**Folding rechargeable desk fan: product brief**

**Who needs it**
- Office workers, students and travellers who want a breeze at a desk and carry the fan in a bag or pocket.
- It has a flat base and a fan head that folds down onto it. Opened out straight, it is held in the hand.

**Size and handling**
- Folded: at most 95 x 90 x 40 mm. Mass: at most 135 g.
- Stands on a desk with the head anywhere from shut to upright.
- The head stays at any angle the user picks, even when jolted at 3 g, yet moves with less than 2 N at its tip.
- 10,000 folds.
- Opened straight, it survives an accidental 20 N push on the tip, past the end of travel.

**Use**
- Three speeds, worked with one finger at no more than 4 N. The user can see that it is on or charging.
- At least 3.5 hours on the top speed.
- Full charge within 4 hours with the fan off. It also runs while charging.

**Safety and service**
- A 12 mm test finger cannot reach the blades.
- The battery can be changed with ordinary tools, without heat, solvent or cutting.

**Must fit**
- USB-C chargers, 5 V, with plug bodies up to 12.35 x 6.5 mm.
- A wrist lanyard with a doubled 1.5 mm cord.

**Environment**
- Indoors and dry, 0 to 40 °C, with ordinary dust.

**Volume and maker**
- 200,000 a year.
- We are a small-appliance maker with our own toolroom and assembly lines. Our shops and regular suppliers cover metal stamping, turning, die casting, plastics and rubber moulding, extrusion, converting, printing and electronics, and we buy catalogue parts freely.

---

**What the brief fixes**

- Folded thickness is base plus head, 40 mm at most. The battery sets one and the motor with its impeller the other.
- A 20 N push on the tip, 80 mm from the hinge, is 1.6 N·m. That is about twenty times the torque of normal folding, so the stop must take it and not the friction device.
- The motor takes 2 W on high and the converter loses about 0.3 W. At 2.3 W, 3.5 hours needs 8.1 Wh.

**1. A flat cell, in the base**

A round 18650 cell is over 18 mm thick. With a 1.5 mm tray and two 1.3 mm walls the base would be over 22 mm, and with a 19 mm head the fan would exceed 40 mm. A 10 x 40 x 53 mm pouch cell of 2,500 mAh keeps the base at 16 mm and the folded fan at 35 mm. It holds 9.25 Wh, which gives 4.0 hours. A 2,000 mAh cell holds 7.4 Wh and would stop after 3.2.

In the head, the 40 g cell would double the load on the hinge. In the base it is ballast.

**2. A sleeve and an end cap, not two half shells**

Half shells would put a seam all round, through the socket, the light pipe and the lanyard's bar. Instead a seamless sleeve slides over a tray that carries the cell, the board and the hinge knuckles. The tray is one piece with the end cap, so loads on the knuckles do not cross a joint on their way into it. The price is a long mould core with 0.5° of draft, which takes 0.7 mm of room per side at the far end, and a seam round the end cap.

**3. Holding any angle**

The head weighs about 38 g, with its centre 38 mm from the axis: 0.014 N·m when level, 0.042 at 3 g. Detents would give only fixed angles. A squeezed 3.5 mm plastic pin would need 0.042 / (0.2 x 0.00175) = 120 N of constant squeeze, which ABS would relax. A bought friction cartridge of 0.06 N·m ±15% gives 0.051 at the least, whatever the mouldings do.

The cartridge body is keyed in the head's barrel. Its shaft has a cranked steel leaf, drawn down onto the end cap by an M2 screw. At 0.05 N·m the screw pulls with about 0.05 / (0.2 x 0.002) = 125 N. The hinge torque levers on it with about 0.069 / 0.002 = 35 N, so the joint stays closed even if the ABS under the leaf relaxes by half. This leaves out the drag of the screw's locking patch, which must be measured and added to the 0.05 N·m.

**4. Getting the hinge in**

The axis lies on the corner where base and head meet, so both bodies block a pin from the side. The cartridge and a hollow acetal pivot are therefore pressed into the bare barrel first. Their ends then slide into slots in the backs of the knuckles, and two tongues on the sleeve shut the slots. No extra part is needed.

Opened to 181°, the end faces of head and base meet. A 20 N push then pulls on the knuckles with 20 x 80 / 15 = 107 N, towards the closed side of the slots.

**5. Wires through the hinge**

Two 0.6 mm motor leads run along the axis through the pivot's 1.8 mm bore, so folding twists them and does not bend them. They are clamped with the head upright and twist about a quarter turn each way.

**6. Motor, blades and grilles**

- The 20 mm outer-rotor motor is bonded behind the centre of the front grille, where the rotor blocks the air anyway. Its leads run down one wide rib, behind a glued cover.
- The impeller is 59 mm across with seven blades. Its tips clear the wire cover by about 1 mm, the tightest place.
- The front has 28 ribs and the rear 36. The widest gaps, at the corners, are 7.3 and 6.7 mm.
- Four screws clamp frame, front grille ears and rear grille together.

**7. Electronics**

Fed straight from the cell, a motor would slow as the voltage falls from 4.2 to 3 V. A step-up converter holds 6.2, 7.6 or 9 V instead. One 2.6 N switch steps through the speeds. Its button is in the base's top, beyond the cell, where a push presses the fan onto the desk; on the side it would slide the fan, which weighs only 1.2 N. The button lies 0.3 mm below the top, so the shut head covers it without pressing it, and a post under the board carries the push. A linear charger at 0.8 A loses about (5 - 3.7) x 0.8 = 1 W. A power path lets the fan run from the socket, and the cell's thermistor stops charging when it is hot.

**Making**

- *ABS, injection moulded:* base shell, end cap, head frame, both grilles, wire cover and badge. The shapes are drafted, with slides only for the shell's long core and its side and end openings, the knuckle slots and the barrel.
- *Clear PC, injection moulded:* the impeller, so that light can cure its adhesive through the hub. The blades do not overlap along the axis, so the mould opens straight.
- *Acetal, injection moulded:* the hollow pivot, parted at its collar.
- *TPE, injection moulded:* the button, whose bead strips off the core.
- *Die-cut:* stretch-release foam tape.
- *Circuit board:* two-layer FR4, 1 mm, parts on one side.
- *Bought:* motor, cell with protection and plug, friction cartridge, switch, light pipe, silicone sleeve and nine screws.

**Assembly**

1. Bond the motor into the front grille, lay its leads and glue on the wire cover. Bond on the impeller, spin it and fit the badge.
2. Thread the leads through barrel and pivot. Press the cartridge and pivot into the rear grille.
3. Screw frame, front grille and rear grille together.
4. With the head folded, slide the hinge into the end cap and screw down the leaf. Raise the head and press the sleeved leads into their slit.
5. Solder the leads to the board and screw it down. Tape in the cell and plug it in.
6. Slide on the shell, drive two screws from below, and push in the light pipe and button.
7. Test speeds, charging and folding.

**Check against the brief**

- *Folded size:* met, 85 x 80 x 35 mm over the knuckles and grille, and up to 38 mm thick with the plate to come.
- *Mass:* to be weighed. The estimate is 110 to 120 g. Bought parts are about 54 g of it. The aluminium plate still to come over the cell, some 70 x 50 x 1 mm with its turned edges, adds 9.5 g, and the taller base that it needs 2 to 3 g more, which leaves about 3 g of the 135.
- *Standing:* met. Upright, the head's 38 g sits about 10 mm outside the base's edge, against at least 70 g some 30 mm inside it.
- *Holding at 3 g:* met when new, 0.051 against 0.042 N·m with the head level and 0.044 at the worst angle, with gravity counted in the 3 g. If the jolt comes on top of gravity, the load is 0.059 and the head slips if its cartridge is a weak one. The buyer must say which is meant; the second needs a cartridge of about 0.08 N·m. After 10,000 folds it is to be tested.
- *Force to move:* met. (0.069 + 0.014) / 0.08 = 1.0 N at most.
- *10,000 folds:* to be tested. The cartridge is rated for 20,000; the twisting leads are the doubt.
- *20 N push:* to be tested. With the tray's side walls whole, the end cap is estimated to begin to yield at about 25 N, a thin margin, and the opening beside the battery's pull tab may cost some of it. The yield load must be worked out with that opening, and the wall above it thickened if 20 N is not covered.
- *Three speeds:* to be tested. Estimates are 3,300, 3,950 and 4,500 rpm, the low one least sure.
- *Button and lamps:* not shown for the lamps; the finger's force is to be tested. One light pipe is drawn, but no lamp behind it, and how it tells on from charging has yet to be laid down. The switch needs 2.6 N from above, and the desk takes the push. With play and the soft stem, the finger moves 0.6 to 0.7 mm, which is long for a click. The button stands only 0.6 mm above the floor of its dish, so at the click the finger presses on that floor too and may need more than 4 N. The dish must be deepened to keep the finger clear. The shut head hides the button, so a fan folded while it runs must be opened again to stop it.
- *Run time:* met by calculation at room temperature, 4.0 hours on the cell's rated charge. Near 0 °C the cell gives less, and the time there must be measured.
- *Charging:* met by estimate, 3.5 hours with the fan off: 2.5 / 0.8 = 3.1 at full current and some 0.4 for the taper. While it runs, the current is halved and a charge takes about 6.5 hours.
- *Test finger:* met, 7.3 mm at the widest gap.
- *Battery change:* to be tested. It takes the lanyard off, two screws, the plate to come over the cell, one plug and a pull tab. Through an opening in the tray's side wall, 14 mm wide and 4 mm high, tweezers pull the tape out flat; past a closed wall it would have to be pulled up, which is steep for such tape. If it tears, the cell must be prised out and may catch fire. That stays open: should tapes tear in trials, the fence and the plate must hold the cell without adhesive.
- *USB-C plug and lanyard:* met, with a 13 x 7.1 mm pocket and a 2.1 x 3.4 mm way for the cord.
- *0 to 40 °C:* to be tested, above all charging while running.
- *Dust:* not shown. The motor's plain bearing has to be run in it.
- *200,000 a year:* not shown. Mould cavities and the line's pace are still to be planned.

**Other weak spots, accepted unless noted**

- Opened to the stop, the front grille stands up to 3.4 mm below the base, so the last few degrees need the fan lifted off the desk.
- The barrel wall round the cartridge is 1.3 mm, and 1.1 under a shallow groove. A tight pocket could split it, and a loose one would let the head rock by a few degrees. This is not accepted: press trials must settle the pocket's size before release.
- A hard thumb can flex the shell's top onto the cell. This could start a fire, so the cell's protection is missed, which is not accepted: before release a removable aluminium plate, carried by the tray, must span the cell with room for it to swell, within the 15 g and 5 mm still free. Only 1.0 mm is free over the cell's far end, which the plate alone would fill, so the base must grow by 2 to 3 mm and the hinge must rise with it. Still to be worked out are how thick the plate must be to hold off a thumb, how it stands clear of the leads and the pull tab, and whether the fan then stays within 135 g. The model does not yet show this plate.
- The end cap's face, the frame's shoulders and the shell's top round the button may show slight sink marks.

design.py (build123d, millimetres) builds the pieces and their assembly, and ends with product, the parts list, where each made piece names the folder of its shop programs. Its other words: bodies: what moves as one, the first standing still; joins: how the copies of a body hold; joints: a tree, each at 0 in the pose drawn; holds_by: the pair that keeps a setting, or hand, or load; lifted: off the floor for this move; stops: copies that meet at the end of a range; followers: pushed along until they touch; cables: drawn only; order: each copy with the way it comes from, and how far; show: about six seconds of the product at work; yearly: how many are made in a year; spec: the ratings, loads, sizes and flows of such a product; turn: leaves its place by turning. Part 1 of 2:

FILE: design.py
"""Folding rechargeable desk fan: a flat base with cell and board, and a fan head on a friction hinge."""
from functools import cache
from math import atan2, cos, degrees, radians, sin, tan

from build123d import *


WIDTH = 80
HALF = WIDTH / 2
DRAFT = 0.6
WALL = 1.2
FIT = 0.1
UP = (Align.CENTER, Align.CENTER, Align.MIN)

# Base, in the product's frame: its end face at y = 0
BASE_L, BASE_H, BASE_CORNER = 81, 16, 24
MID = BASE_H / 2
ROOM_W, ROOM_H, ROOM_L, ROOM_EDGE, ROOM_DRAFT = 76.6, 13.4, BASE_L - 2.4, 5.7, 0.5
LANYARD_X, LANYARD_Y, LANYARD_W, LANYARD_BAR = -36.4, 7.5, 3.4, 8
LANYARD_WAY = 2.1  # straight through behind the bar
FLOOR, TRAY_L, TRAY_WING, CHEEK_X, CHEEK_L = 2.8, 63, 51, 35, 41
RIB, FENCE_H, BRACE_TOP, CROSS_TOP, CROSS_Y = 1.4, 2.8, 11, 14.2, 8.3
SLEEVE_WALL, SLEEVE_L, GRIP_Y, GRIP_Z, GRIP_W, GUIDE_X = 0.5, 4, 6.2, 11.8, 1.3, 31  # a slit squeezes the motor leads in their sleeve by a fifth
CELL, CELL_Y, BAY = (53, 40, 10), 29.5, (54, 41)  # pouch cell 104050 with its protection
TAPE, TAPE_R, TAB_END, TAB_W = (44, 20, 0.5), 2, 33, 10
BASE_SCREWS, BASE_SCREW_D, BASE_SCREW_L = [(-24, 6), (24, 6)], 2, 6
PORT, PLUG, PLUG_SINK = (9.6, 3.9), (13, 7.1), 1.5  # USB-C: shell 8.94 x 3.26, plug body 12.35 x 6.5
BOARD_END, BOARD_T = BASE_L - 2.8, 1.0
BOARD_OUTLINE = [(-28, 52), (28, 52), (29, 51), (29, 42), (35, 42), (35, 63), (28, 73), (13, BOARD_END), (-13, BOARD_END), (-28, 73)]
BOARD_TOP = MID - 1.6
BOARD_SCREWS, BOARD_SCREW_D, BOARD_REST = [(-9, 56), (17, 59)], 1.4, [(26.5, 60), (31.5, 49.5), (-24, 60), (0, 60)]  # the last is under the switch
CELL_PLUG, PLUG_PITCH = (-22.7, 58), 2  # JST PH, 3 poles
MOTOR_PADS, PAD_PITCH = (22.5, 54), 3.6
LAMP_Y, PIPE_D, PIPE_HEAD, PIPE_L = 45.8, 2.8, (3.3, 0.6), 3
BUTTON_Y, BUTTON_D, NECK_D, BEAD_D, BUTTON_PLAY = 60, 6, 3.6, 4.6, 0.2
BUTTON_TOP, BUTTON_FLOOR, BUTTON_BACK, DISH_D, DISH_DEEP = BASE_H - 0.3, BASE_H - 2.3, BASE_H - 3.3, 14, 0.9  # heights; the shut head lies on the base and must not press the button
SWITCH_W, SWITCH_H, PLUNGER_D, PLUNGER_IN, PLUNGER_TIP, SWITCH_TRAVEL = 6, 3.5, 3.5, 2.5, 4.3, 0.3
BUTTON_TRAVEL = BUTTON_PLAY + SWITCH_TRAVEL
OVER_TRAVEL = 0.5  # left under the button's head once the switch is home, for the soft stem's give and the scatter
BUTTON_UNDER = BUTTON_FLOOR + BUTTON_TRAVEL + OVER_TRAVEL

# Hinge
HINGE_Y, HINGE_Z, TILT = 0.5, 16.5, 64
OPEN = 180 + 2 * DRAFT  # the two drafted end faces meet
KNUCKLE_R, KNUCKLE_IN, KNUCKLE_OUT = 4.3, 9, 17.7
BARREL_R, SWING_GAP = 3.8, 0.4
FLAT_X, FLATS = (-8.4, -4.6), [(23, 1.3), (72, 0.8)]  # two shallow grooves on the barrel: angle from the head's front, width
COLLAR_D, COLLAR_T = 7, 0.7
BARREL_END = KNUCKLE_IN - COLLAR_T - 2 * FIT
PIVOT_D, PIVOT_END, WIRE_WAY, SPIGOT_L = 3.5, 12.5, 1.8, 3.4
BRAKE_D, BRAKE_FLATS, BRAKE_L, BRAKE_SHAFT = 5, 4.2, 9, 2.4  # friction hinge 5 x 16, flats on its body
SEAT_D, SEAT_END, WIRE_IN_X = PIVOT_D + FIT, KNUCKLE_OUT - 1.6, 3
LEAF_W, LEAF_T, LEAF_L, LEAF_DROP, LEAF_KNEE = 5, 1.4, 7, 3.5, 2.3  # the cranked leaf on its shaft, measured from the axis
LEAF_HOLE_Y, LEAF_SCREW_D, LEAF_SCREW_L = 4.3, 2, 3  # M2, driven from inside the left buttress
BED_W = LEAF_W + 4 * FIT
LEAF_X = BED_W / 2 - SEAT_END
LEAF_HOLE, LEAF_SCREW = (LEAF_X, LEAF_HOLE_Y), (LEAF_X, HINGE_Y + LEAF_HOLE_Y)  # on the leaf, and on the base
ROOF_Z = HINGE_Z - LEAF_DROP + LEAF_T - LEAF_SCREW_L  # the screw's tip ends flush with the leaf
TIGHT = 0.04

# Head, in its own frame: z along the fan's axis, from the back
AXIS_Y, AXIS_Z = -40, HINGE_Z - BASE_H
FOOT_Y, FOOT_TOP = AXIS_Y + HINGE_Y, -22
STRAIGHT = 14.5  # the head's rounded squares share their corner centres; each is named by its half width
WINDOW, BEAD = 32.5, 34.9
SEAM, LIP, FACE = 8.5, 12.8, 15
SHOULDERS = [(-STRAIGHT, 13, 14.3, 1.2), (-21, 13, 14.3, 1.2), (-27, 13, 14.3, 1.3), (-33.5, 11.4, 14.4, 1.8), (AXIS_Y, 9.2, 15.5, 2.5)]  # y, crease, top, blend
FRAME_IN, SKIRT_IN, SKIRT_Z, END_WALL = 38.4, 37.2, 2.8, 1.5
TOP_SCREWS, FOOT_SCREWS = [(-9.7, 36), (9.7, 36)], [(-29.5, -32.5), (29.5, -32.5)]
RING_Z, BOSS_Z, EAR_T = 7.3, 8.7, 1
EAR_Z, SCREW_Z = BOSS_Z - EAR_T, RING_Z - EAR_T
REAR_RIBS, REAR_RIB_T, REAR_ROUND = 36, 1.2, 6
REAR_RIB_D, REAR_HUB_D = 2.2, 28
FRONT_RIBS, FRONT_RIB_T, WIDE_RIB, CHANNEL = 28, 1.05, 3.1, 1.3
FRONT, RIB_BACK, RIB_ROUND, RIM_BACK = 19, 16, 7, 10.5
RIM_IN, DOME, FLANGE, LUG_Y = WINDOW - FIT - WALL, WINDOW - 0.6, WINDOW + 1.1, (-25, -23.4)
CENTRE, CENTRE_R, CENTRE_BACK, BADGE_D, BADGE_T = 23, 6.5, 14, 18.2, WALL
COVER_T, COVER_START, COVER_KNEE = 1.1, 10.2, 27.5
SEAT_Z, TUBE_D, TUBE_L, TUBE_PLAY = 14.4, 6, 3.2, 0.15  # the motor's bearing tube slips into its boss and is bonded there
ROTOR_D, ROTOR_Z, ROTOR_L, SHAFT_D, SHAFT_FLAT, SHAFT_L = 20, 7.6, 5, 2, 1.6, 3
BLADES, IMPELLER_R, BLADE_T, BLADE_SPAN, BLADE_SWEEP, BLADE_PHASE = 7, 29.5, 1.3, 43, 29, 5
LEAD_Z, TRAIL_Z, TIP_ROUND = (4.2, 5.5), (10.8, 10), 3.5  # heights of a blade's edges, at root and tip
HUB_R, HUB_Z = ROTOR_D / 2 + FIT + WALL, REAR_RIB_D + 1
SCREW_D, SCREW_L, BOSS_D = 1.7, 6, 4
PILOT, LEAD_D = 0.8, 0.6  # pilot holes as a share of the screw; extra-flexible 32 AWG leads

END_FACE = Plane((0, 0, HINGE_Z), (1, 0, 0), (0, -cos(radians(DRAFT)), -sin(radians(DRAFT))))
MOUTH = END_FACE.offset(-WALL)  # the long core needs an open end, so there is a seam between end cap and shell
FOOT_FACE = Plane((0, FOOT_Y, AXIS_Z), (1, 0, 0), (0, cos(radians(DRAFT)), -sin(radians(DRAFT))))
FOOT_END = Plane((0, FOOT_TOP, SEAM), FOOT_FACE.x_dir, FOOT_FACE.z_dir)
HEAD = Pos(0, HINGE_Y, HINGE_Z) * Rot(TILT, 0, 0) * Pos(0, -AXIS_Y, -AXIS_Z)
HINGE, BARREL = Pos(0, HINGE_Y, HINGE_Z), Pos(0, AXIS_Y, AXIS_Z)  # the same axis, on the base and on the head


def block(x0, x1, y0, y1, z0, z1):
    return Solid.make_box(x1 - x0, y1 - y0, z1 - z0, Plane((x0, y0, z0)))


def tower(x0, x1, y0, y1, top):
    """A drafted block that stands on z = 0."""
    with BuildPart() as p:
        add(block(min(x0, x1), max(x0, x1), y0, y1, 0, top))
        draft(p.faces().filter_by(Axis.Z, reverse=True), Plane.XY, DRAFT)
    return p.part


def rod(r, x0, x1, y, z):
    """A cylinder along x."""
    return Solid.make_cylinder(r, x1 - x0, Plane((x0, y, z), z_dir=(1, 0, 0)))


def flatted(d, flats, x0, x1):
    """A rod on the x axis with a flat above and below."""
    return rod(d / 2, x0, x1, 0, 0) & block(x0, x1, -d, d, -flats / 2, flats / 2)


def slab(half, z0, z1, edge=0, taper=0):
    """A rounded square from z0 to z1; it narrows by taper, and its edge at z1 is rounded."""
    way = 1 if z1 > z0 else -1
    with BuildPart() as p:
        with BuildSketch(Plane((0, 0, z0), (1, 0, 0), (0, 0, way))) as s:
            RectangleRounded(2 * half, 2 * half, half - STRAIGHT)
        extrude(amount=abs(z1 - z0))
        if taper:
            draft(p.faces().sort_by(Axis.Z)[1:-1], s.workplanes[0], taper)
        if edge:
            fillet(p.edges().group_by(Axis.Z)[-1 if way > 0 else 0], edge)
    return p.part


def spokes(count, thick, start, z):
    """Radial ribs, thickest at z and drafted both ways; the first points to the hinge."""
    root, tip = thick / 2, thick / 2 - 9 * tan(radians(DRAFT))
    with BuildPart() as rib:
        with BuildSketch(Plane.YZ.offset(start)):
            Polygon((root, z), (tip, z + 9), (-tip, z + 9), (-root, z), (-tip, z - 9), (tip, z - 9), align=None)
        extrude(amount=HALF)
    return [place * rib.part for place in PolarLocations(0, count, -90)]


def posts(places, d, z0, z1, taper=0):
    """Bosses or core pins, d across at z0."""
    high, r = abs(z1 - z0), d / 2
    ends = [Plane((x, y, z0), z_dir=(0, 0, z1 - z0)) for x, y in places]
    return [Solid.make_cone(r, r - high * tan(radians(taper)), high, end) if taper else Solid.make_cylinder(r, high, end) for end in ends]


def disc(d, z0, z1, taper=0):
    return posts([(0, 0)], d, z0, z1, taper)[0]


# Head

def shoulder(y, crease, top, blend):
    """The frame's section at y: a side wall, a soft crease and a crowned bevel."""
    with BuildSketch(Plane.XZ.offset(-y)) as s:
        with BuildLine():
            Polyline((0, SEAM), (HALF, SEAM), (HALF - FIT, crease))
            TangentArc((HALF - MID, top), (HALF - FIT, crease), tangent=(1, 0))
            Line((0, top), (HALF - MID, top))
            mirror(about=Plane.YZ)
        make_face()
        fillet(s.vertices().filter_by_position(Axis.Y, crease - FIT, crease + FIT), blend)
    return s.sketch.face()


def foot_bar(inset=0):
    """The round-sided back of the head's foot."""
    with BuildPart() as p:
        with BuildSketch(Plane.XZ.offset(-AXIS_Y)):
            with Locations((0, SEAM)):
                SlotOverall(WIDTH - 2 * inset, 2 * (SEAM - inset))
        extrude(amount=AXIS_Y)
        split(bisect_by=Plane.XY.offset(SEAM), keep=Keep.BOTTOM)
        split(bisect_by=FOOT_END.offset(-inset), keep=Keep.BOTTOM)
    return p.part


@cache
def frame_room():
    """The hollow behind the frame's face."""
    bevel, foot_in = 1.6, FOOT_Y + END_WALL
    with BuildPart() as band:
        add(slab(FRAME_IN + FIT, SEAM - 1, LIP, taper=1))
        chamfer(band.edges().group_by(Axis.Z)[-1], bevel)
        split(bisect_by=FOOT_END)
    with BuildPart() as p:
        add(block(-SKIRT_IN - FIT, SKIRT_IN + FIT, foot_in, FOOT_TOP + 2, -1, LIP))
        draft(p.faces().filter_by(Axis.Z, reverse=True), Plane.XY, DRAFT)
        chamfer(p.edges().group_by(Axis.Z)[-1].filter_by(Axis.Y), bevel)
        add(band.part)
    return p.part


def barrel(r):
    return rod(r, -KNUCKLE_IN, BARREL_END, AXIS_Y, AXIS_Z)


def barrel_bores(reach=KNUCKLE_IN + 1):
    """A keyed pocket for the friction hinge and a bore for the hollow pivot, with a wall between."""
    end = BRAKE_L - KNUCKLE_IN + FIT
    pocket = BARREL * Rot(90, 0, 0) * flatted(BRAKE_D - TIGHT, BRAKE_FLATS - TIGHT, -reach, end)
    return [pocket, rod((PIVOT_D - 2 * TIGHT) / 2, end + WALL, reach, AXIS_Y, AXIS_Z)]


def lead_window():
    """Lets the motor leads into the barrel."""
    return block(WIRE_IN_X - 1.5, WIRE_IN_X + 1.5, FOOT_Y + 0.2, AXIS_Y + BARREL_R + 1, AXIS_Z + 0.5, SEAM)


def knuckle_room(gap, wall=0):
    out, top = KNUCKLE_OUT + SWING_GAP, Plane.XY.offset(AXIS_Z + KNUCKLE_R)
    rooms = [rod(KNUCKLE_R + gap + wall, x0 - wall, x1 + wall, AXIS_Y, AXIS_Z) for x0, x1 in ((-out, -KNUCKLE_IN), (BARREL_END, out))]
    return [room.draft(room.faces().filter_by(GeomType.PLANE), top, DRAFT) for room in rooms]


def frame_rib():
    """Stiffens the frame all round the window, and is notched for the leads."""
    rib = slab(FLANGE + 0.3 + RIB, LIP + FIT, BOSS_Z + 0.2, taper=1) - slab(FLANGE + 0.4, BOSS_Z, LIP + FIT, taper=1)
    return rib - block(-2, WIRE_IN_X + 1, AXIS_Y, 0, 0, FACE)


def make_head_frame():
    sections = [shoulder(*row) for row in SHOULDERS]
    with BuildPart() as p:
        with BuildLine() as path:
            FilletPolyline((WINDOW, -STRAIGHT), (WINDOW, WINDOW), (-WINDOW, WINDOW), (-WINDOW, -STRAIGHT), radius=WINDOW - STRAIGHT)
        sweep(sections[0].split(Plane.YZ.offset(WINDOW - 1)), path.wire())
        loft(sections)
        add(foot_bar())
        add(block(-HALF, HALF, FOOT_Y + END_WALL + FIT, 0, -1, SKIRT_Z), mode=Mode.SUBTRACT)  # the rear grille closes the foot
        split(bisect_by=FOOT_FACE)
        add(slab(BEAD, LIP, FACE, edge=0.8))
        add(slab(WINDOW, SEAM, FRONT), mode=Mode.SUBTRACT)
        add([frame_room(), barrel(BARREL_R + 2 * FIT), *knuckle_room(SWING_GAP)], mode=Mode.SUBTRACT)
        add(frame_rib())
        add(posts(TOP_SCREWS + FOOT_SCREWS, BOSS_D + FIT, LIP + FIT, BOSS_Z, 1))
        add(posts(TOP_SCREWS + FOOT_SCREWS, PILOT * SCREW_D + FIT / 2, BOSS_Z, LIP + FIT, 1), mode=Mode.SUBTRACT)
    return p.part


def basket_room():
    """The inside of the rear ribs."""
    return slab(WINDOW - 0.7, FACE, REAR_RIB_D, edge=4.5, taper=1) + disc(REAR_HUB_D - 2.6, 1.3, SEAM)


def ears(z0, z1, gap=0):
    """The front grille's four ears, which the head screws clamp between frame and rear grille; with a gap, the room for them."""
    with BuildPart() as p:
        with BuildSketch(Plane.XY.offset(z0)):
            Rectangle(8, BOSS_D + 2 * gap, align=(Align.MAX, Align.CENTER))
            if gap:
                Rectangle(6.4, BOSS_D + 2 * gap)
            else:
                Circle(BOSS_D / 2)
        extrude(amount=z1 - z0)
        draft(p.faces().filter_by(Axis.Z, reverse=True), Plane.XY.offset(z0), -DRAFT)
    return Part() + [Pos(x, y) * Rot(0, 0, degrees(atan2(y, x))) * p.part for x, y in TOP_SCREWS + FOOT_SCREWS]


def foot_hollow():
    """The inside of the rear grille's foot: a hood over each knuckle ties the barrel to the screws."""
    window, bosses = slab(WINDOW + WALL + 0.3, 0, SEAM, taper=DRAFT), posts(FOOT_SCREWS, BOSS_D + 2 * WALL, 0, EAR_Z, 1)
    return foot_bar(RIB) - [window, *bosses, *knuckle_room(1, RIB)]


def make_rear_grille():
    with BuildPart() as panel:  # closes the back of the foot and carries the barrel
        with BuildSketch(Plane.XY.offset(SEAM)):  # its corners stand clear of the frame's thin ones
            x, y = SKIRT_IN - FIT, FOOT_Y + END_WALL + 2 * FIT
            Polygon((x, FOOT_TOP), (-x, FOOT_TOP), (-x, y + 0.5), (5 - x, y), (x - 5, y), (x, y + 0.5), align=None)
        extrude(amount=-SEAM)
        draft(panel.faces().filter_by(Axis.Z, reverse=True), Plane.XY.offset(SEAM), -DRAFT)
        add(foot_bar(), mode=Mode.INTERSECT)
        add([foot_hollow(), slab(WINDOW + 0.2, 0, SEAM, taper=DRAFT)], mode=Mode.SUBTRACT)
        add(barrel(BARREL_R))
        add([*knuckle_room(1), *barrel_bores(), lead_window()], mode=Mode.SUBTRACT)
        add([BARREL * Rot(angle, 0, 0) * block(*FLAT_X, -w / 2, w / 2, BARREL_R - w / 6, BARREL_R + 1) for angle, w in FLATS], mode=Mode.SUBTRACT)
    with BuildPart() as ring:  # ties the ribs, inside the frame's edge
        add([slab(FRAME_IN - FIT, RING_Z, BOSS_Z), *posts(TOP_SCREWS, BOSS_D + 3, RING_Z, SCREW_Z)])
        add(slab(FRAME_IN - FIT, 0, BOSS_Z) - slab(WINDOW + 1, 0, BOSS_Z), mode=Mode.INTERSECT)
        split(bisect_by=Plane.XZ.offset(WALL / 2 - FOOT_TOP), keep=Keep.BOTTOM)
        add(block(0.3 - SKIRT_IN, SKIRT_IN - 0.3, AXIS_Y, HALF, 0, FACE) + block(-HALF, HALF, FOOT_TOP + 1, HALF, 0, FACE), mode=Mode.INTERSECT)
        add(panel.part)
        add(posts(FOOT_SCREWS, BOSS_D, 0, SCREW_Z, 1) + posts(TOP_SCREWS + FOOT_SCREWS, SCREW_D + 0.3, 0, FACE), mode=Mode.SUBTRACT)
    with BuildPart() as basket:  # the ribs' tips stand clear of the front grille's rim, and catch it if it is pushed in
        add([slab(HALF - 0.5, SEAM, 0, edge=REAR_ROUND), slab(WINDOW + 1.2, SEAM, RIM_BACK - 3 * FIT)])
        add([basket_room(), block(-HALF, HALF, AXIS_Y, FOOT_TOP + 5, -1, FACE) - slab(WINDOW + 1.3, FACE, -1, taper=DRAFT)], mode=Mode.SUBTRACT)
    ribs = [rib & basket.part for rib in spokes(REAR_RIBS, REAR_RIB_T, REAR_HUB_D / 2 - 1, SEAM)]
    with BuildPart() as p:
        add([ring.part, disc(REAR_HUB_D, 0, REAR_RIB_D) - basket_room(), *ribs])
        add(ears(EAR_Z, FACE, 2 * FIT), mode=Mode.SUBTRACT)
    return p.part


def grille_room():
    """The inside of the front ribs."""
    return slab(WINDOW + 0.5, RIB_BACK - 9, RIB_BACK, edge=8)


def under_cover(drop=0, wide=WIDE_RIB + 2 * FIT, beyond=0):
    """The room behind the wire cover's seat, which runs along the wide rib and slopes down past the blade tips."""
    top, tail, knee = RIB_BACK - drop, LIP - WALL - drop, COVER_KNEE - drop * tan(radians(22.5))
    start, end = COVER_START - beyond, FLANGE + beyond
    with BuildPart() as p:
        with BuildSketch(Plane.YZ):
            Polygon((-start, -beyond), (-start, top), (-knee, top), (tail - top - knee, tail), (-end, tail), (-end, -beyond), align=None)
        extrude(amount=wide / 2, both=True)
    return p.part


def lead_channel():
    """Takes the motor leads side by side in the wide rib and lets them out through the rim."""
    skin = 1
    roof = slab(DOME - skin, RIM_BACK - 1, FRONT - skin, edge=RIB_ROUND - skin) + block(-5, 5, -HALF, 0, 0, FACE - skin)
    entry = block(-CHANNEL / 2, CHANNEL / 2, -CENTRE / 2, -TUBE_D, 0, FRONT - BADGE_T - skin)
    notch = block(-1, 1, -HALF, FIT - WINDOW, 0, LIP)
    return (roof & block(-CHANNEL / 2, CHANNEL / 2, -HALF, -BADGE_D / 2 - skin, 0, FRONT)) + [entry, notch]


def lug(gap=0):
    """Locates the wire cover."""
    return Pos(0, 0, RIB_BACK + FIT) * Rot(180, 0, 0) * tower(-WIDE_RIB / 2 - gap, gap - CHANNEL / 2, -LUG_Y[1] - gap, gap - LUG_Y[0], 2)


def centre_room():
    """The hollow round the boss for the motor's bearing tube."""
    with BuildPart() as p:
        with BuildSketch(Plane.XY.offset(LIP)):
            RectangleRounded(CENTRE - 2 * WALL, CENTRE - 2 * WALL, CENTRE_R - WALL)
        extrude(amount=FRONT - BADGE_T - WALL - LIP)
        add(disc(TUBE_D + 3, SEAT_Z, FRONT), mode=Mode.SUBTRACT)
    return p.part

def make_front_grille():
    outside = slab(DOME, RIM_BACK, FRONT, edge=RIB_ROUND) - centre_room()
    dome, start, z = outside - grille_room(), BADGE_D / 2 + 0.6, RIB_BACK - 1
    ribs = [rib & dome for rib in spokes(FRONT_RIBS, FRONT_RIB_T, start, z)[1:]]
    with BuildPart() as mounts:  # each ear stands on a leg behind the flange
        add(ears(EAR_Z, LIP - WALL) & (slab(FLANGE, LIP - WALL, EAR_Z, taper=-DRAFT) + block(-HALF, HALF, -HALF, HALF, 0, BOSS_Z)))
        add([slab(WINDOW - 3 * FIT, LIP, 0, taper=-DRAFT), *posts(TOP_SCREWS + FOOT_SCREWS, SCREW_D + 0.3, 0, FACE)], mode=Mode.SUBTRACT)
    with BuildPart() as carrier:
        with BuildSketch(Plane.XY.offset(CENTRE_BACK)):
            RectangleRounded(CENTRE, CENTRE, CENTRE_R)
        extrude(amount=FRONT - CENTRE_BACK)
        chamfer(carrier.edges().group_by(Axis.Z)[-1], 1.4, 0.35, reference=carrier.faces().sort_by(Axis.Z)[-1])
        add([disc(BADGE_D + 2 * FIT, FRONT - BADGE_T, FRONT), disc(TUBE_D + TUBE_PLAY, 0, FRONT), centre_room()], mode=Mode.SUBTRACT)
        add(slab(WINDOW - FIT, RIM_BACK, FACE) + slab(FLANGE, LIP - WALL, LIP) - slab(RIM_IN, RIM_BACK, FACE))  # rim, with a flange behind the frame
        add([spokes(1, WIDE_RIB, start, z)[0] & outside, mounts.part])
        add([lead_channel(), under_cover(beyond=1)], mode=Mode.SUBTRACT)
        add(lug())
    with BuildPart() as p:
        add([carrier.part, *ribs])
    return p.part


def make_wire_cover():
    """Shuts the lead channel from the motor's board to behind the frame."""
    with BuildPart() as p:
        add(under_cover(wide=WIDE_RIB))
        add([under_cover(COVER_T, beyond=1), lug(FIT)], mode=Mode.SUBTRACT)
    return p.part


def make_badge():
    with BuildPart() as p:
        Cylinder(BADGE_D / 2, BADGE_T, align=UP)
        chamfer(p.edges().sort_by(Axis.Z)[-1], 0.15)
    return p.part

def blade_point(r, chord):
    """A blade's back face: chord runs from 0 at the leading edge to 1 at the trailing edge."""
    out = (r - HUB_R) / (IMPELLER_R - HUB_R)
    angle = radians(BLADE_SWEEP * (1 - out) + BLADE_SPAN * chord)
    lead, trail = (root + (tip - root) * out for root, tip in (LEAD_Z, TRAIL_Z))
    return Vector(r * cos(angle), r * sin(angle), lead + (trail - lead) * chord * (0.85 + 0.15 * chord))


def blade_skin():
    return Face.make_surface_from_array_of_points([[blade_point(r, c / 10) for c in range(-1, 12, 2)] for r in range(10, 35, 4)])


def blade_plan(more=0):
    """A blade seen along the axis, more mm larger all round."""
    radii = [HUB_R - 0.6, 17, 23, IMPELLER_R + more]
    lead, trail = ([tuple(blade_point(r, chord + way * more / (r * radians(BLADE_SPAN))))[:2] for r in radii] for chord, way in ((0, -1), (1, 1)))
    with BuildSketch() as s:
        with BuildLine():
            Spline(lead)
            Spline(trail)
            RadiusArc(trail[-1], lead[-1], radii[-1])
            RadiusArc(trail[0], lead[0], radii[0])
        make_face()
        fillet(s.vertices().sort_by_distance(trail[-1])[0], TIP_ROUND)
        fillet(s.vertices().sort_by_distance(lead[-1])[0], 0.6)
    return s.sketch


def under_blade():
    """The room behind a blade, which one half of the mould fills."""
    return Solid.extrude(blade_plan(0.25).face(), (0, 0, FRONT)) & Pos(0, 0, BLADE_T / 2) * Solid.extrude(blade_skin(), (0, 0, -FRONT))


def make_impeller():
    top = ROTOR_Z + ROTOR_L
    with BuildPart() as blade:
        extrude(blade_plan(), FRONT, dir=(0, 0, 1))
        add(Solid.extrude(blade_skin(), (0, 0, BLADE_T)), mode=Mode.INTERSECT)
        add(under_blade() & disc(2 * HUB_R + 0.3, HUB_Z, top, -1))  # behind each blade the hub is drafted the other way
    with BuildPart() as p:
        add(disc(2 * HUB_R + 0.2, HUB_Z, top, 1))
        with PolarLocations(0, BLADES):
            add(blade.part)
        add(disc(ROTOR_D + 0.22, top, HUB_Z + WALL, 1), mode=Mode.SUBTRACT)  # slides over the rotor's cup and is bonded to it, free of strain
        add(disc(SHAFT_D + 2 * WALL + 0.4, HUB_Z, ROTOR_Z, 1))
        add([shaft_end(HUB_Z + WALL, FIT / 2), disc(SHAFT_D + 0.7, ROTOR_Z, ROTOR_Z - 0.7, 45)], mode=Mode.SUBTRACT)  # with a lead-in
    return p.part


def shaft_end(z, gap=0):
    """The motor's shaft behind its cup: a flat drives the impeller."""
    return disc(SHAFT_D + 2 * gap, z, ROTOR_Z) - block(SHAFT_FLAT - SHAFT_D / 2 + gap, SHAFT_D, -SHAFT_D, SHAFT_D, 0, FACE)


def make_stator():
    """Driver board and coils on the bearing tube."""
    with BuildPart() as p:
        add([disc(ROTOR_D - 1, SEAT_Z - 0.8, SEAT_Z), disc(ROTOR_D - 4, ROTOR_Z + 1.2, ROTOR_Z + ROTOR_L)])
        add(disc(TUBE_D, ROTOR_Z + 1.2, SEAT_Z + TUBE_L))
        add(disc(SHAFT_D + 0.05, ROTOR_Z, FRONT), mode=Mode.SUBTRACT)
    return p.part


def make_rotor():
    with BuildPart() as p:
        add(disc(ROTOR_D, ROTOR_Z, ROTOR_Z + ROTOR_L))
        add(disc(ROTOR_D - 3.4, ROTOR_Z + 0.6, FACE), mode=Mode.SUBTRACT)
        add([disc(SHAFT_D, ROTOR_Z, SEAT_Z + TUBE_L - 0.5), shaft_end(ROTOR_Z - SHAFT_L)])
    return p.part


# Base

def pillow(p, corner, edge):
    """Rounds the far corners of a bar along y, then all its edges but those of the near end."""
    fillet(p.edges().group_by(Axis.Y)[-1].sort_by(SortBy.LENGTH)[:2], corner)
    near = p.edges().group_by(Axis.Y)[0]
    fillet([e for e in p.edges() if e not in near and abs(e.center().Z - MID) > 1], edge)


@cache
def base_room(gap=0):
    """The shell's drafted hollow."""
    with BuildPart() as p:
        with BuildSketch(Plane.XZ):
            with Locations((0, MID)):
                Rectangle(ROOM_W - 2 * gap, ROOM_H - 2 * gap)
        extrude(amount=-ROOM_L, taper=ROOM_DRAFT)
        pillow(p, BASE_CORNER - 2, ROOM_EDGE - gap)
        with BuildSketch(Plane((0, BUTTON_Y, BUTTON_BACK), (1, 0, 0), (0, sin(radians(DRAFT)), cos(radians(DRAFT))))):  # a flat for the button's bead, drafted along the core
            Polygon((-BUTTON_D, -BUTTON_D), (BUTTON_D, -BUTTON_D), (BUTTON_D + 0.4, BASE_CORNER), (-BUTTON_D - 0.4, BASE_CORNER), align=None)
        extrude(amount=3, mode=Mode.SUBTRACT)
    return p.part


def port_room():
    with BuildPart() as p:
        for size, corner, sink in ((PORT, 0.6, 4), (PLUG, 2, PLUG_SINK)):
            with BuildSketch(Plane.XZ.offset(sink - BASE_L)):
                with Locations((0, MID)):
                    RectangleRounded(*size, corner)
            extrude(amount=-5)
    return p.part


def board_room():
    """Squares the hollow's round end where the board's edge comes."""
    return block(-15, 15, ROOM_L - 2, ROOM_L, BOARD_TOP - BOARD_T - 0.4, MID)


def control_rooms():
    """A finger dish in the top, the button's recess, whose floor takes a hard push, and the light pipe's seat in the side."""
    at, top = [(0, BUTTON_Y)], BASE_H + FIT
    dish = posts(at, DISH_D, top, BASE_H - DISH_DEEP, 68)
    recess = posts(at, BUTTON_D + 0.4, BUTTON_FLOOR, top) + posts(at, NECK_D + 0.3, BUTTON_BACK - FIT, top)
    seat = [(PIPE_HEAD[0] + 2 * FIT, HALF - 2 * FIT - PIPE_HEAD[1]), (PIPE_D - TIGHT, HALF - 3)]
    return dish + recess + [rod(d / 2, x, HALF + 1, LAMP_Y, MID) for d, x in seat]


def lanyard_way():
    """Leads a cord straight from one opening to the other."""
    with BuildPart() as p:
        with BuildSketch(Plane.XY.offset(MID)):
            with Locations((LANYARD_X, LANYARD_Y)):
                Rectangle(LANYARD_WAY, LANYARD_W, align=(Align.MAX, Align.CENTER))
        extrude(amount=MID, both=True, taper=-DRAFT)
    return p.part


def knuckles():
    with BuildPart() as p:
        with BuildSketch(Plane.YZ.offset(KNUCKLE_IN)):
            with Locations((HINGE_Y, HINGE_Z)):
                Circle(KNUCKLE_R)
                Rectangle(KNUCKLE_R, KNUCKLE_R, align=(Align.MIN, Align.MAX))
        extrude(amount=KNUCKLE_OUT - KNUCKLE_IN)
        fillet(p.edges().group_by(Axis.X)[-1], 1)
        fillet(p.edges().group_by(Axis.X)[0], 0.4)  # leads the barrel in
        mirror(about=Plane.YZ)
    return p.part


def leaf_underside(gap=0):
    """The friction hinge's leaf drops from its hub to pass under the shell's top."""
    return [(-gap, 0), (-gap, -PIVOT_D / 2), (LEAF_KNEE - gap, -LEAF_DROP)]


def pivot_seats():
    """A slot in the back of each knuckle, inside its end wall; the left one steps down to a bed for the friction hinge's leaf."""
    with BuildPart() as p:
        with BuildSketch(Plane.YZ):
            with Locations((HINGE_Y + KNUCKLE_R / 2, HINGE_Z)):
                SlotCenterToCenter(KNUCKLE_R, SEAT_D)
        extrude(amount=SEAT_END, both=True)
        with BuildSketch(Plane.YZ.offset(-SEAT_END)):
            with Locations((HINGE_Y, HINGE_Z)):
                Polygon(*leaf_underside(2 * FIT), (CROSS_Y + RIB, -LEAF_DROP), (CROSS_Y + RIB, 0), align=None)
        extrude(amount=BED_W)
    return p.part


def tongues():
    """They shut the knuckles' slots behind the pivots and stand back from the leads."""
    with BuildPart() as p:
        add(HINGE * block(KNUCKLE_IN + 2 * FIT, SEAT_END - 2 * FIT, SEAT_D / 2, KNUCKLE_R + 1, FIT - SEAT_D / 2, SEAT_D / 2 - FIT))
        chamfer(p.edges().group_by(Axis.Y)[0], 0.3)
        mirror(about=Plane.YZ)
        add(HINGE * block(PIVOT_END + 0.2, HALF, 0, KNUCKLE_R - 1.4, -SEAT_D, SEAT_D), mode=Mode.SUBTRACT)
    return p.part


def make_base_shell():
    notch = block(-KNUCKLE_OUT - 0.15, KNUCKLE_OUT + 0.15, 0, HINGE_Y + KNUCKLE_R + FIT, MID, BASE_H)
    with BuildPart() as p:
        Box(WIDTH, BASE_L, BASE_H, align=(Align.CENTER, Align.MIN, Align.MIN))
        pillow(p, BASE_CORNER, MID - 0.05)
        split(bisect_by=MOUTH, keep=Keep.BOTTOM)
        add(notch - tongues(), mode=Mode.SUBTRACT)
        add(tongues() & knuckles())
        add([base_room(), board_room(), port_room(), *control_rooms(), lanyard_way()], mode=Mode.SUBTRACT)
        for way in (1, -1):  # two openings for a lanyard round the bar between them
            with BuildSketch(Plane.XY.offset(MID + way * LANYARD_BAR / 2)):
                with Locations((LANYARD_X - 1, LANYARD_Y)):
                    Rectangle(5, LANYARD_W + FIT, align=(Align.MAX, Align.CENTER))
            extrude(amount=way * MID, taper=-1, mode=Mode.SUBTRACT)
        with Locations(Plane.YX), Locations([(y, x) for x, y in BASE_SCREWS]):
            CounterSinkHole(BASE_SCREW_D / 2 + FIT, BASE_SCREW_D, 3, 90)
    return p.part


def buttresses(inset=0):
    """A box under each knuckle."""
    return [tower(way * (KNUCKLE_IN - 0.2 + inset), way * (KNUCKLE_OUT + 0.2 - inset), 0.2 + inset, CROSS_Y + 0.6 - inset, CROSS_TOP - inset) for way in (1, -1)]


def tray_hollows():
    """The buttresses' hollows, the well in which the leads leave the right knuckle, and the screws' holes, open below."""
    well = tower(PIVOT_END + FIT, SEAT_END + FIT, WALL + 2 * FIT, CROSS_Y - 0.9, HINGE_Z - SEAT_D / 2 + FIT)
    right, left = buttresses(RIB + 0.2)
    left = left.split(Plane.XY.offset(ROOF_Z), Keep.BOTTOM) + posts([LEAF_SCREW], LEAF_SCREW_D + 0.4, MID, HINGE_Z - LEAF_DROP)
    return [right, left, well, *posts(BASE_SCREWS, PILOT * BASE_SCREW_D + FIT, 0, MID, DRAFT)]


def make_end_cap():
    deck, slit = Plane.XY.offset(FLOOR), GRIP_Z - LEAD_D - SLEEVE_WALL
    with BuildPart() as tray:
        add([block(-CHEEK_X - RIB / 2, CHEEK_X + RIB / 2, 0, TRAY_WING, 0, FLOOR), block(-BAY[0] / 2 - 1, BAY[0] / 2 + 1, 0, TRAY_L, 0, FLOOR)])
        add(Pos(*MOTOR_PADS) * block(-3, HALF, -2.5, 3, 0, FLOOR), mode=Mode.SUBTRACT)  # open under the motor leads' solder joints
        with BuildSketch(deck):  # cheeks that bear in the shell's round sides
            with Locations((-CHEEK_X, TRAY_WING / 2), (CHEEK_X, TRAY_WING / 2)):
                Rectangle(RIB, TRAY_WING)
        extrude(amount=ROOM_H, taper=DRAFT)
        with BuildSketch(Plane.YZ) as s:  # their ends run on under the board, without a notch
            low = BOARD_TOP - BOARD_T - FIT
            Polygon((CHEEK_L - 2, BASE_H), (CHEEK_L, low), (TRAY_WING - 2, low), (TRAY_WING, FLOOR + FIT), (TRAY_WING, BASE_H), align=None)
            fillet(s.vertices().sort_by_distance((CHEEK_L, low))[0], 2)
        extrude(amount=HALF, both=True, mode=Mode.SUBTRACT)
        add(Pos(0, LANYARD_Y) * block(-HALF, -CHEEK_X, -LANYARD_W / 2 - WALL, LANYARD_W / 2 + WALL, 0, BASE_H) - lanyard_way())  # walls the lanyard's way in
        with BuildSketch(deck):  # cross wall
            with Locations((0, CROSS_Y)):
                Rectangle(2 * CHEEK_X, RIB)
        extrude(amount=CROSS_TOP - FLOOR, taper=DRAFT)
        add(block(GUIDE_X - GRIP_W / 2, GUIDE_X + GRIP_W / 2, 2, CHEEK_L, slit, BASE_H), mode=Mode.SUBTRACT)
        for way in (1, -1):  # braces that carry the hinge's torque out to the cheeks
            for x, angle in ((KNUCKLE_OUT, 45), (CHEEK_X, 145)):
                with BuildSketch(deck):
                    with Locations(Pos(way * x, WALL / 2) * Rot(0, 0, 90 + way * (angle - 90))):
                        Rectangle((CROSS_Y - 1) / sin(radians(angle)), RIB, align=(Align.MIN, Align.CENTER))
                extrude(amount=BRACE_TOP - FLOOR, taper=DRAFT)
        with BuildSketch(deck):  # fence round the cell, open for the tape's tab
            with Locations((0, CELL_Y)):
                Rectangle(BAY[0] + 2, BAY[1] + 2)
                Rectangle(*BAY, mode=Mode.SUBTRACT)
                Rectangle(TAB_END, TAPE[1] + 1, align=(Align.MIN, Align.CENTER), mode=Mode.SUBTRACT)
        extrude(amount=FENCE_H)
        add(block(CHEEK_X - RIB, HALF, CELL_Y - TAB_W / 2 - 2, CELL_Y + TAB_W / 2 + 2, 0, FLOOR + 4), mode=Mode.SUBTRACT)  # lets the tape pull out flat; open below, so that the mould needs no slide
        add(buttresses() + posts(BASE_SCREWS, BOSS_D + 0.6, FLOOR, MID + WALL, 1))
        add(block(-KNUCKLE_IN, KNUCKLE_IN, 0, CHEEK_L, HINGE_Z - BARREL_R - SWING_GAP, BASE_H), mode=Mode.SUBTRACT)  # lets the barrel in
        add(posts(BOARD_SCREWS, BOSS_D, FLOOR, BOARD_TOP - BOARD_T, 1) + posts(BOARD_REST, 2, FLOOR, BOARD_TOP - BOARD_T, 1))
        add(posts(BOARD_SCREWS, PILOT * BOARD_SCREW_D, 0, MID), mode=Mode.SUBTRACT)
        add(Pos(0, 0, -FIT) * base_room(FIT), mode=Mode.INTERSECT)  # it lies on the shell's floor, with play above and beside
        add([base_room() & block(x - 0.4, x + 0.4, CHEEK_L - 11, CHEEK_L - 3, MID, BASE_H) for x in (CHEEK_X, -CHEEK_X)])  # ribs take up that play as the shell goes home
        split(bisect_by=MOUTH, keep=Keep.BOTTOM)
    with BuildPart() as p:
        with BuildSketch(END_FACE):
            with Locations((0, MID - HINGE_Z)):
                SlotOverall(WIDTH, BASE_H)
        extrude(amount=-WALL)
        add([tray.part, knuckles()])
        add([rod(BARREL_R + SWING_GAP, -KNUCKLE_IN, KNUCKLE_IN, HINGE_Y, HINGE_Z), pivot_seats(), *tray_hollows()], mode=Mode.SUBTRACT)
        add(block(SEAT_END - 1, KNUCKLE_OUT + 1, GRIP_Y - GRIP_W / 2, GRIP_Y + GRIP_W / 2, slit, BASE_H), mode=Mode.SUBTRACT)  # grips the lead sleeve
    return p.part


def make_hollow_pivot():
    end, r = PIVOT_END - BARREL_END, PIVOT_D / 2
    with BuildPart() as p:
        with BuildSketch(Plane.XZ) as s:
            Polygon((WIRE_WAY / 2, -SPIGOT_L), (r, -SPIGOT_L), (r, 0), (COLLAR_D / 2, 0), (COLLAR_D / 2, COLLAR_T), (r, COLLAR_T), (r, end), (WIRE_WAY / 2, end), align=None)
            fillet(s.vertices().group_by(Axis.X)[0], 0.6)
            fillet(s.vertices().group_by(Axis.X)[-1] + s.vertices().filter_by(lambda v: abs(v.X - r) < FIT and abs(v.Y) > 1), 0.2)
        revolve()
    return p.part


def make_button():
    """A soft key, pushed in from outside until its bead springs out behind the wall; it lies just below the base's top and stops on the switch. Drawn with its height along x."""
    tip = BOARD_TOP + PLUNGER_TIP + BUTTON_PLAY
    with BuildPart() as p:
        with BuildSketch() as s:
            Polygon((BUTTON_TOP, 0), (BUTTON_TOP, BUTTON_D / 2), (BUTTON_UNDER, BUTTON_D / 2), (BUTTON_UNDER, NECK_D / 2), (BUTTON_BACK, NECK_D / 2),
                    (BUTTON_BACK, BEAD_D / 2), (BUTTON_BACK - 0.4, BEAD_D / 2), (tip, 1.1), (tip, 0), align=None)
            fillet(s.vertices().sort_by_distance((BUTTON_TOP, BUTTON_D / 2, 0))[0], 0.4)
        revolve(axis=Axis.X)
    return p.part


def make_main_board():
    with BuildPart() as p:
        with BuildSketch():
            Polygon(*BOARD_OUTLINE, align=None)
            with Locations(BOARD_SCREWS):
                Circle(BOARD_SCREW_D / 2 + FIT, mode=Mode.SUBTRACT)
        extrude(amount=BOARD_T)
    return p.part


def make_switch():
    return block(-SWITCH_W / 2, SWITCH_W / 2, -SWITCH_W / 2, SWITCH_W / 2, 0, SWITCH_H) - disc(PLUNGER_D + FIT, PLUNGER_IN, PLUNGER_TIP)


def make_plunger():
    return disc(PLUNGER_D, PLUNGER_IN + SWITCH_TRAVEL, PLUNGER_TIP)


def make_cell():
    with BuildPart() as p:
        Box(*CELL, align=UP)
        fillet(p.edges().filter_by(Axis.X), 2)
    return p.part


def tape_outline():
    """With a dry tab beside the cell, by which the tape is stretched until it lets go."""
    x, y = TAPE[0] / 2, TAPE[1] / 2
    return [(-x, -y), (x, -y), (TAB_END, -TAB_W / 2), (TAB_END, TAB_W / 2), (x, y), (-x, y)]


def make_foam_tape():
    with BuildPart() as p:
        with BuildSketch() as s:
            Polygon(*tape_outline(), align=None)
            fillet(s.vertices(), TAPE_R)
        extrude(amount=TAPE[2])
    return p.part


# Standard parts

def make_pan_screw(d, length, head_d, head_h, point):
    with BuildPart() as p:
        with BuildSketch(Plane.XZ):
            Polygon((0, -length), (d / 2 - point / 2, -length), (d / 2, point - length), (d / 2, 0), (head_d / 2, 0),
                    (head_d / 2, head_h / 2), (head_d / 3, head_h), (0, head_h), align=None)
        revolve()
        with BuildSketch(Plane.XY.offset(head_h)):
            Rectangle(d, d / 4)
            Rectangle(d / 4, d)
        extrude(amount=-head_h / 2, mode=Mode.SUBTRACT)
    return p.part


def make_base_screw():
    d, length = BASE_SCREW_D, BASE_SCREW_L
    with BuildPart() as p:
        with BuildSketch(Plane.XZ):
            Polygon((0, -length), (d / 4, -length), (d / 2, d / 2 - length), (d / 2, -d / 2), (d - FIT, -FIT), (0, -FIT), align=None)
        revolve()
        with BuildSketch():
            Rectangle(d, d / 4)
            Rectangle(d / 4, d)
        extrude(amount=-0.7, mode=Mode.SUBTRACT)
    return p.part


def make_friction_hinge():
    """A steel sleeve whose greased spring clips grip its shaft."""
    end = BRAKE_L - KNUCKLE_IN
    return flatted(BRAKE_D, BRAKE_FLATS, FIT - KNUCKLE_IN, end + FIT) - rod((BRAKE_SHAFT - TIGHT) / 2, -KNUCKLE_IN, end - 0.8, 0, 0)

def make_friction_shaft():
    """Its hub lies in the left knuckle; its tapped leaf is screwed down on the buttress and takes all the torque."""
    r, top, side = PIVOT_D / 2, LEAF_T - LEAF_DROP, LEAF_X + LEAF_W / 2
    with BuildPart() as p:
        with BuildSketch(Plane.YZ.offset(side)) as s:
            Polygon(*leaf_underside(), (LEAF_L, -LEAF_DROP), (LEAF_L, top), (r, top), (r, 0), align=None)
            fillet(s.vertices().sort_by_distance((r, top, 0))[0], 0.6)
            Circle(r)
        extrude(amount=-LEAF_W)
        add([rod(r, side, -KNUCKLE_IN, 0, 0), rod(BRAKE_SHAFT / 2, -KNUCKLE_IN, BRAKE_L - KNUCKLE_IN - 1, 0, 0)])
        add(posts([LEAF_HOLE], LEAF_SCREW_D, -LEAF_DROP, 0), mode=Mode.SUBTRACT)
    return p.part


def make_light_pipe():
    return disc(PIPE_HEAD[0], 0, -PIPE_HEAD[1]) + disc(PIPE_D, 0, -PIPE_HEAD[1] - PIPE_L)


def make_lead_sleeve():
    """As it lies, stretched over two leads."""
    with BuildPart() as p:
        with BuildSketch(Plane.YZ):
            SlotCenterToCenter(LEAD_D, LEAD_D + 2 * SLEEVE_WALL, rotation=90)
            SlotCenterToCenter(LEAD_D, LEAD_D, rotation=90, mode=Mode.SUBTRACT)
        extrude(amount=SLEEVE_L / 2, both=True)
    return p.part

if __name__ == "__main__":
    head_screw, board_screw = make_pan_screw(SCREW_D, SCREW_L, 3.2, 1.4, 1.3), make_pan_screw(BOARD_SCREW_D, 4, 2.7, 1.15, 1.1)
    base_screw, along_x, flip = make_base_screw(), Rot(0, 90, 0), Rot(180, 0, 0)
    switch = Pos(0, BUTTON_Y, BOARD_TOP)
    assembly = Compound(children=[
        Location() * make_base_shell(),  # Base shell-1
        Location() * make_end_cap(),  # End cap-1
        *[Pos(x, y, 0) * flip * base_screw for x, y in BASE_SCREWS],  # Base screw
        Pos(0, CELL_Y, FLOOR) * make_foam_tape(),  # Foam tape-1
        Pos(0, CELL_Y, FLOOR + TAPE[2]) * make_cell(),  # Cell-1
        Pos(0, 0, BOARD_TOP - BOARD_T) * make_main_board(),  # Main board-1
        *[Pos(x, y, BOARD_TOP) * board_screw for x, y in BOARD_SCREWS],  # Board screw
        switch * make_switch(),  # Switch-1
        switch * make_plunger(),  # Switch plunger-1
        Pos(0, BUTTON_Y, 0) * Rot(0, -90, 0) * make_button(),  # Button-1
        Pos(HALF - 2 * FIT, LAMP_Y, MID) * along_x * make_light_pipe(),  # Light pipe-1
        Pos(KNUCKLE_OUT, GRIP_Y, GRIP_Z) * make_lead_sleeve(),  # Lead sleeve-1
        HINGE * Pos(BARREL_END, 0, 0) * along_x * make_hollow_pivot(),  # Hollow pivot-1
        HEAD * BARREL * Rot(90, 0, 0) * make_friction_hinge(),  # Friction hinge-1
        HINGE * make_friction_shaft(),  # Friction hinge shaft-1
        Pos(*LEAF_SCREW, ROOF_Z) * flip * make_pan_screw(LEAF_SCREW_D, LEAF_SCREW_L, 4, 1.6, 0.25),  # Hinge screw-1
        HEAD * make_head_frame(),  # Head frame-1
        HEAD * make_rear_grille(),  # Rear grille-1
        *[HEAD * Pos(x, y, SCREW_Z) * flip * head_screw for x, y in TOP_SCREWS + FOOT_SCREWS],  # Head screw
        HEAD * make_front_grille(),  # Front grille-1
        HEAD * make_wire_cover(),  # Wire cover-1
        HEAD * Pos(0, 0, FRONT - BADGE_T) * make_badge(),  # Badge-1
        HEAD * make_stator(),  # Motor-1
        HEAD * Rot(0, 0, BLADE_PHASE) * make_rotor(),  # Motor rotor-1
        HEAD * Rot(0, 0, BLADE_PHASE) * make_impeller(),  # Impeller-1
    ])


def on_head(x, y, z):
    return list((HEAD * Pos(x, y, z)).position)


def head_way(x, y, z):
    return list(Vector(x, y, z).rotate(Axis.X, TILT))


def copies(name, count):
    return [f"{name}-{k + 1}" for k in range(count)]


def motor_lead(side, colour):
    """Under the wire cover, along the hinge's axis in the hollow pivot, in a slack bow to the clamped sleeve, and past the cell to the board."""
    s, pad, z = LEAD_D / 2 * side, MOTOR_PADS[0] + PAD_PITCH * (side > 0), RIB_BACK + 0.4
    head = [((3 * s, -6, SEAT_Z), (0, -0.3, 1)), ((s, -COVER_START, z), (0, -1, 0)), ((s, -COVER_KNEE + 0.5, z + 0.2), (0, -1, 0)),
            ((s, -30.3, 13.7), (0, -1, -1)), ((s, -FLANGE, LIP - WALL / 2), (0, -1, 0)),
            ((WIRE_IN_X - 0.6, AXIS_Y + 3.6 + s, 7), (0, 0, -1)), ((WIRE_IN_X - 0.4 + s, AXIS_Y + 1.5, AXIS_Z + 1.6), (0.2, -1, -1)),
            ((BARREL_END - SPIGOT_L, AXIS_Y + s, AXIS_Z), (1, 0, 0))]
    base = [((PIVOT_END, HINGE_Y + s, HINGE_Z), (1, 0, 0)), ((14.6 - s, 2.3, CROSS_TOP), (0, 0.3, -1)), ((13.6, 4.2, GRIP_Z - 1 + s), (0, 1, 0)),
            ((KNUCKLE_OUT - SLEEVE_L / 2, GRIP_Y, GRIP_Z + s), (1, 0, 0)), ((KNUCKLE_OUT + SLEEVE_L / 2, GRIP_Y, GRIP_Z + s), (1, 0, 0)),
            ((GUIDE_X - 3, GRIP_Y - 1, GRIP_Z + s), (1, 0, 0)), ((GUIDE_X, CROSS_Y, GRIP_Z + s), (0, 1, 0)),
            ((GUIDE_X - s, 46, MID + 3), (0, 1, 0)), ((pad, MOTOR_PADS[1], BOARD_TOP), (0, 0, -1))]
    return {"d": LEAD_D, "finish": f"{colour} plastic",
            "through": [["head", on_head(*at), head_way(*way)] for at, way in head] + [["base", at, way] for at, way in base]}


def cell_lead(k, colour):
    """Plus, minus or the thermistor, from the cell's protection to its plug on the board."""
    y, z, pole = CELL_Y + 8 + 2 * k, MID + 1.1 * k, CELL_PLUG[1] + PLUG_PITCH * (1 - k)
    way = [((-CELL[0] / 2, y, z), (-1, 0, 0)), ((k - 34, 50, z), (0, 1, 0)), ((CELL_PLUG[0] - 4.4, pole, BOARD_TOP + 2.5), (1, 0, 0))]
    return {"d": 1, "finish": f"{colour} plastic", "through": [["base", at, to] for at, to in way]}


def moulded(folder, finish, material="ABS"):
    return {"folder": folder, "material": material, "finish": finish}


WHITE, GREY = "#f0f0f0 plastic", "#9c9c9c plastic"
MOTOR = ("brushless outer-rotor fan motor 20 x 7, DC 5 to 9 V 2 W, 4500 rpm, clockwise seen from its board, "
         "plain 6 mm bearing tube, 2 mm shaft with a flat, with driver and two leads")
SWITCH = "top-push tact switch 6 x 6 x 4.3 for surface mounting, 2.6 N, 12 V 50 mA"
BRAKE = "torque hinge cartridge 5 x 16 with a cranked leaf tapped M2, 0.06 N m +-15 % both ways, 20000 cycles"
AHEAD, BEHIND = head_way(0, 0, 1), head_way(0, 0, -1)

product = {
    "name": "Folding rechargeable desk fan",
    "yearly": 200000,
    "pieces": {
        "Base shell": moulded("base_shell", WHITE),
        "End cap": moulded("end_cap", WHITE),
        "Head frame": moulded("head_frame", WHITE),
        "Rear grille": moulded("rear_grille", WHITE),
        "Front grille": moulded("front_grille", GREY),
        "Badge": moulded("badge", GREY),
        "Impeller": moulded("impeller", "clear", "PC"),
        "Wire cover": moulded("wire_cover", GREY),
        "Button": moulded("button", WHITE, "TPE"),  # 80 Shore A
        "Hollow pivot": moulded("hollow_pivot", "black plastic", "acetal (POM)"),
        "Foam tape": {"folder": "foam_tape", "material": "foam", "finish": "black foam"},  # stretch-release foam with adhesive on both sides
        "Main board": {"folder": "main_board", "material": "FR4", "finish": "green plastic"},
        "Motor": {"bought": MOTOR, "material": "steel", "finish": "black plastic", "grams": 6},
        "Motor rotor": {"bought": MOTOR, "material": "steel", "finish": "blackened steel", "grams": 5},
        "Cell": {"bought": "lithium polymer cell 104050, 3.7 V 2500 mAh, with protection board, 10k NTC thermistor, leads and JST PH plug",
                 "material": "aluminium", "finish": "aluminium", "grams": 40},  # a laminated foil pouch
        "Switch": {"bought": SWITCH, "material": "PA6", "finish": "stainless steel", "grams": 0.2},
        "Switch plunger": {"bought": SWITCH, "material": "PA6", "finish": "black plastic", "grams": 0.02},
        "Friction hinge": {"bought": BRAKE, "material": "steel", "finish": "stainless steel", "grams": 0.8},
        "Friction hinge shaft": {"bought": BRAKE, "material": "steel", "finish": "stainless steel", "grams": 1.1,
                                 "threads": [{"male": False, "d": LEAF_SCREW_D, "pitch": 0.4, "from": [*LEAF_HOLE, -LEAF_DROP], "to": [*LEAF_HOLE, LEAF_T - LEAF_DROP]}]},
        "Hinge screw": {"bought": f"ISO7045 M{LEAF_SCREW_D}x{LEAF_SCREW_L}"},  # with a nylon locking patch
        "Light pipe": {"bought": f"press-fit light pipe {PIPE_D} x {PIPE_L}, ribbed, frosted face", "material": "PC", "finish": "clear", "grams": 0.03},
        "Lead sleeve": {"bought": f"silicone sleeving, bore 1, wall {SLEEVE_WALL}, cut {SLEEVE_L} long", "material": "silicone", "finish": "black rubber", "grams": 0.02},
        "Head screw": {"bought": f"TAPPING {SCREW_D}x{SCREW_L}"},
        "Board screw": {"bought": f"TAPPING {BOARD_SCREW_D}x4"},
        "Base screw": {"bought": f"countersunk screw for plastics {BASE_SCREW_D} x {BASE_SCREW_L}, cross recess", "material": "steel", "finish": "zinc steel", "grams": 0.2,
                       "threads": [{"male": True, "d": BASE_SCREW_D, "pitch": -0.9, "from": [0, 0, -1], "to": [0, 0, -BASE_SCREW_L]}]},
    },
    "bodies": {
        "base": ["Base shell-1"],
        "head": ["Head frame-1", "Rear grille-1", "Front grille-1", "Wire cover-1", "Badge-1", "Motor-1", "Hollow pivot-1", "Friction hinge-1",
                 *copies("Head screw", 4)],
        "rotor": ["Motor rotor-1", "Impeller-1"],
        "button": ["Button-1"],
        "plunger": ["Switch plunger-1"],
    },
    "joins": [
        ["Impeller-1", "Motor rotor-1", "glue"],  # acrylic adhesive, cured by light through the clear hub
        ["Motor-1", "Front grille-1", "glue"],  # epoxy, put on the tube so that the bore wipes it away from the bearing; the board seats on the boss
        ["Badge-1", "Front grille-1", "glue"], ["Wire cover-1", "Front grille-1", "glue"],
        ["Friction hinge-1", "Rear grille-1", "press"], ["Hollow pivot-1", "Rear grille-1", "press"],
        ["Light pipe-1", "Base shell-1", "press"],
        ["Foam tape-1", "End cap-1", "glue"], ["Cell-1", "Foam tape-1", "glue"],  # by the tape's own adhesive
        ["Lead sleeve-1", "End cap-1", "clamp"],  # wedged in a fixed slit
        ["Switch-1", "Main board-1", "solder"],
    ],
    "joints": [
        {"name": "fold", "type": "hinge", "on": "base", "moves": "head", "at": [0, HINGE_Y, HINGE_Z], "axis": [1, 0, 0],
         "range": [-TILT, OPEN - TILT],
         "holds_by": ["Friction hinge-1", "Friction hinge shaft-1"],
         "lifted": True},  # only for the last few degrees, where the grille would meet the desk
        {"name": "spin", "type": "hinge", "on": "head", "moves": "rotor", "at": on_head(0, 0, ROTOR_Z), "axis": BEHIND},
        {"name": "press", "type": "slide", "on": "base", "moves": "button", "at": [0, BUTTON_Y, BUTTON_TOP], "axis": [0, 0, -1], "range": [0, BUTTON_TRAVEL]},
        {"name": "click", "type": "slide", "on": "base", "moves": "plunger", "at": [0, BUTTON_Y, BOARD_TOP + PLUNGER_TIP], "axis": [0, 0, -1], "range": [0, SWITCH_TRAVEL]},
    ],
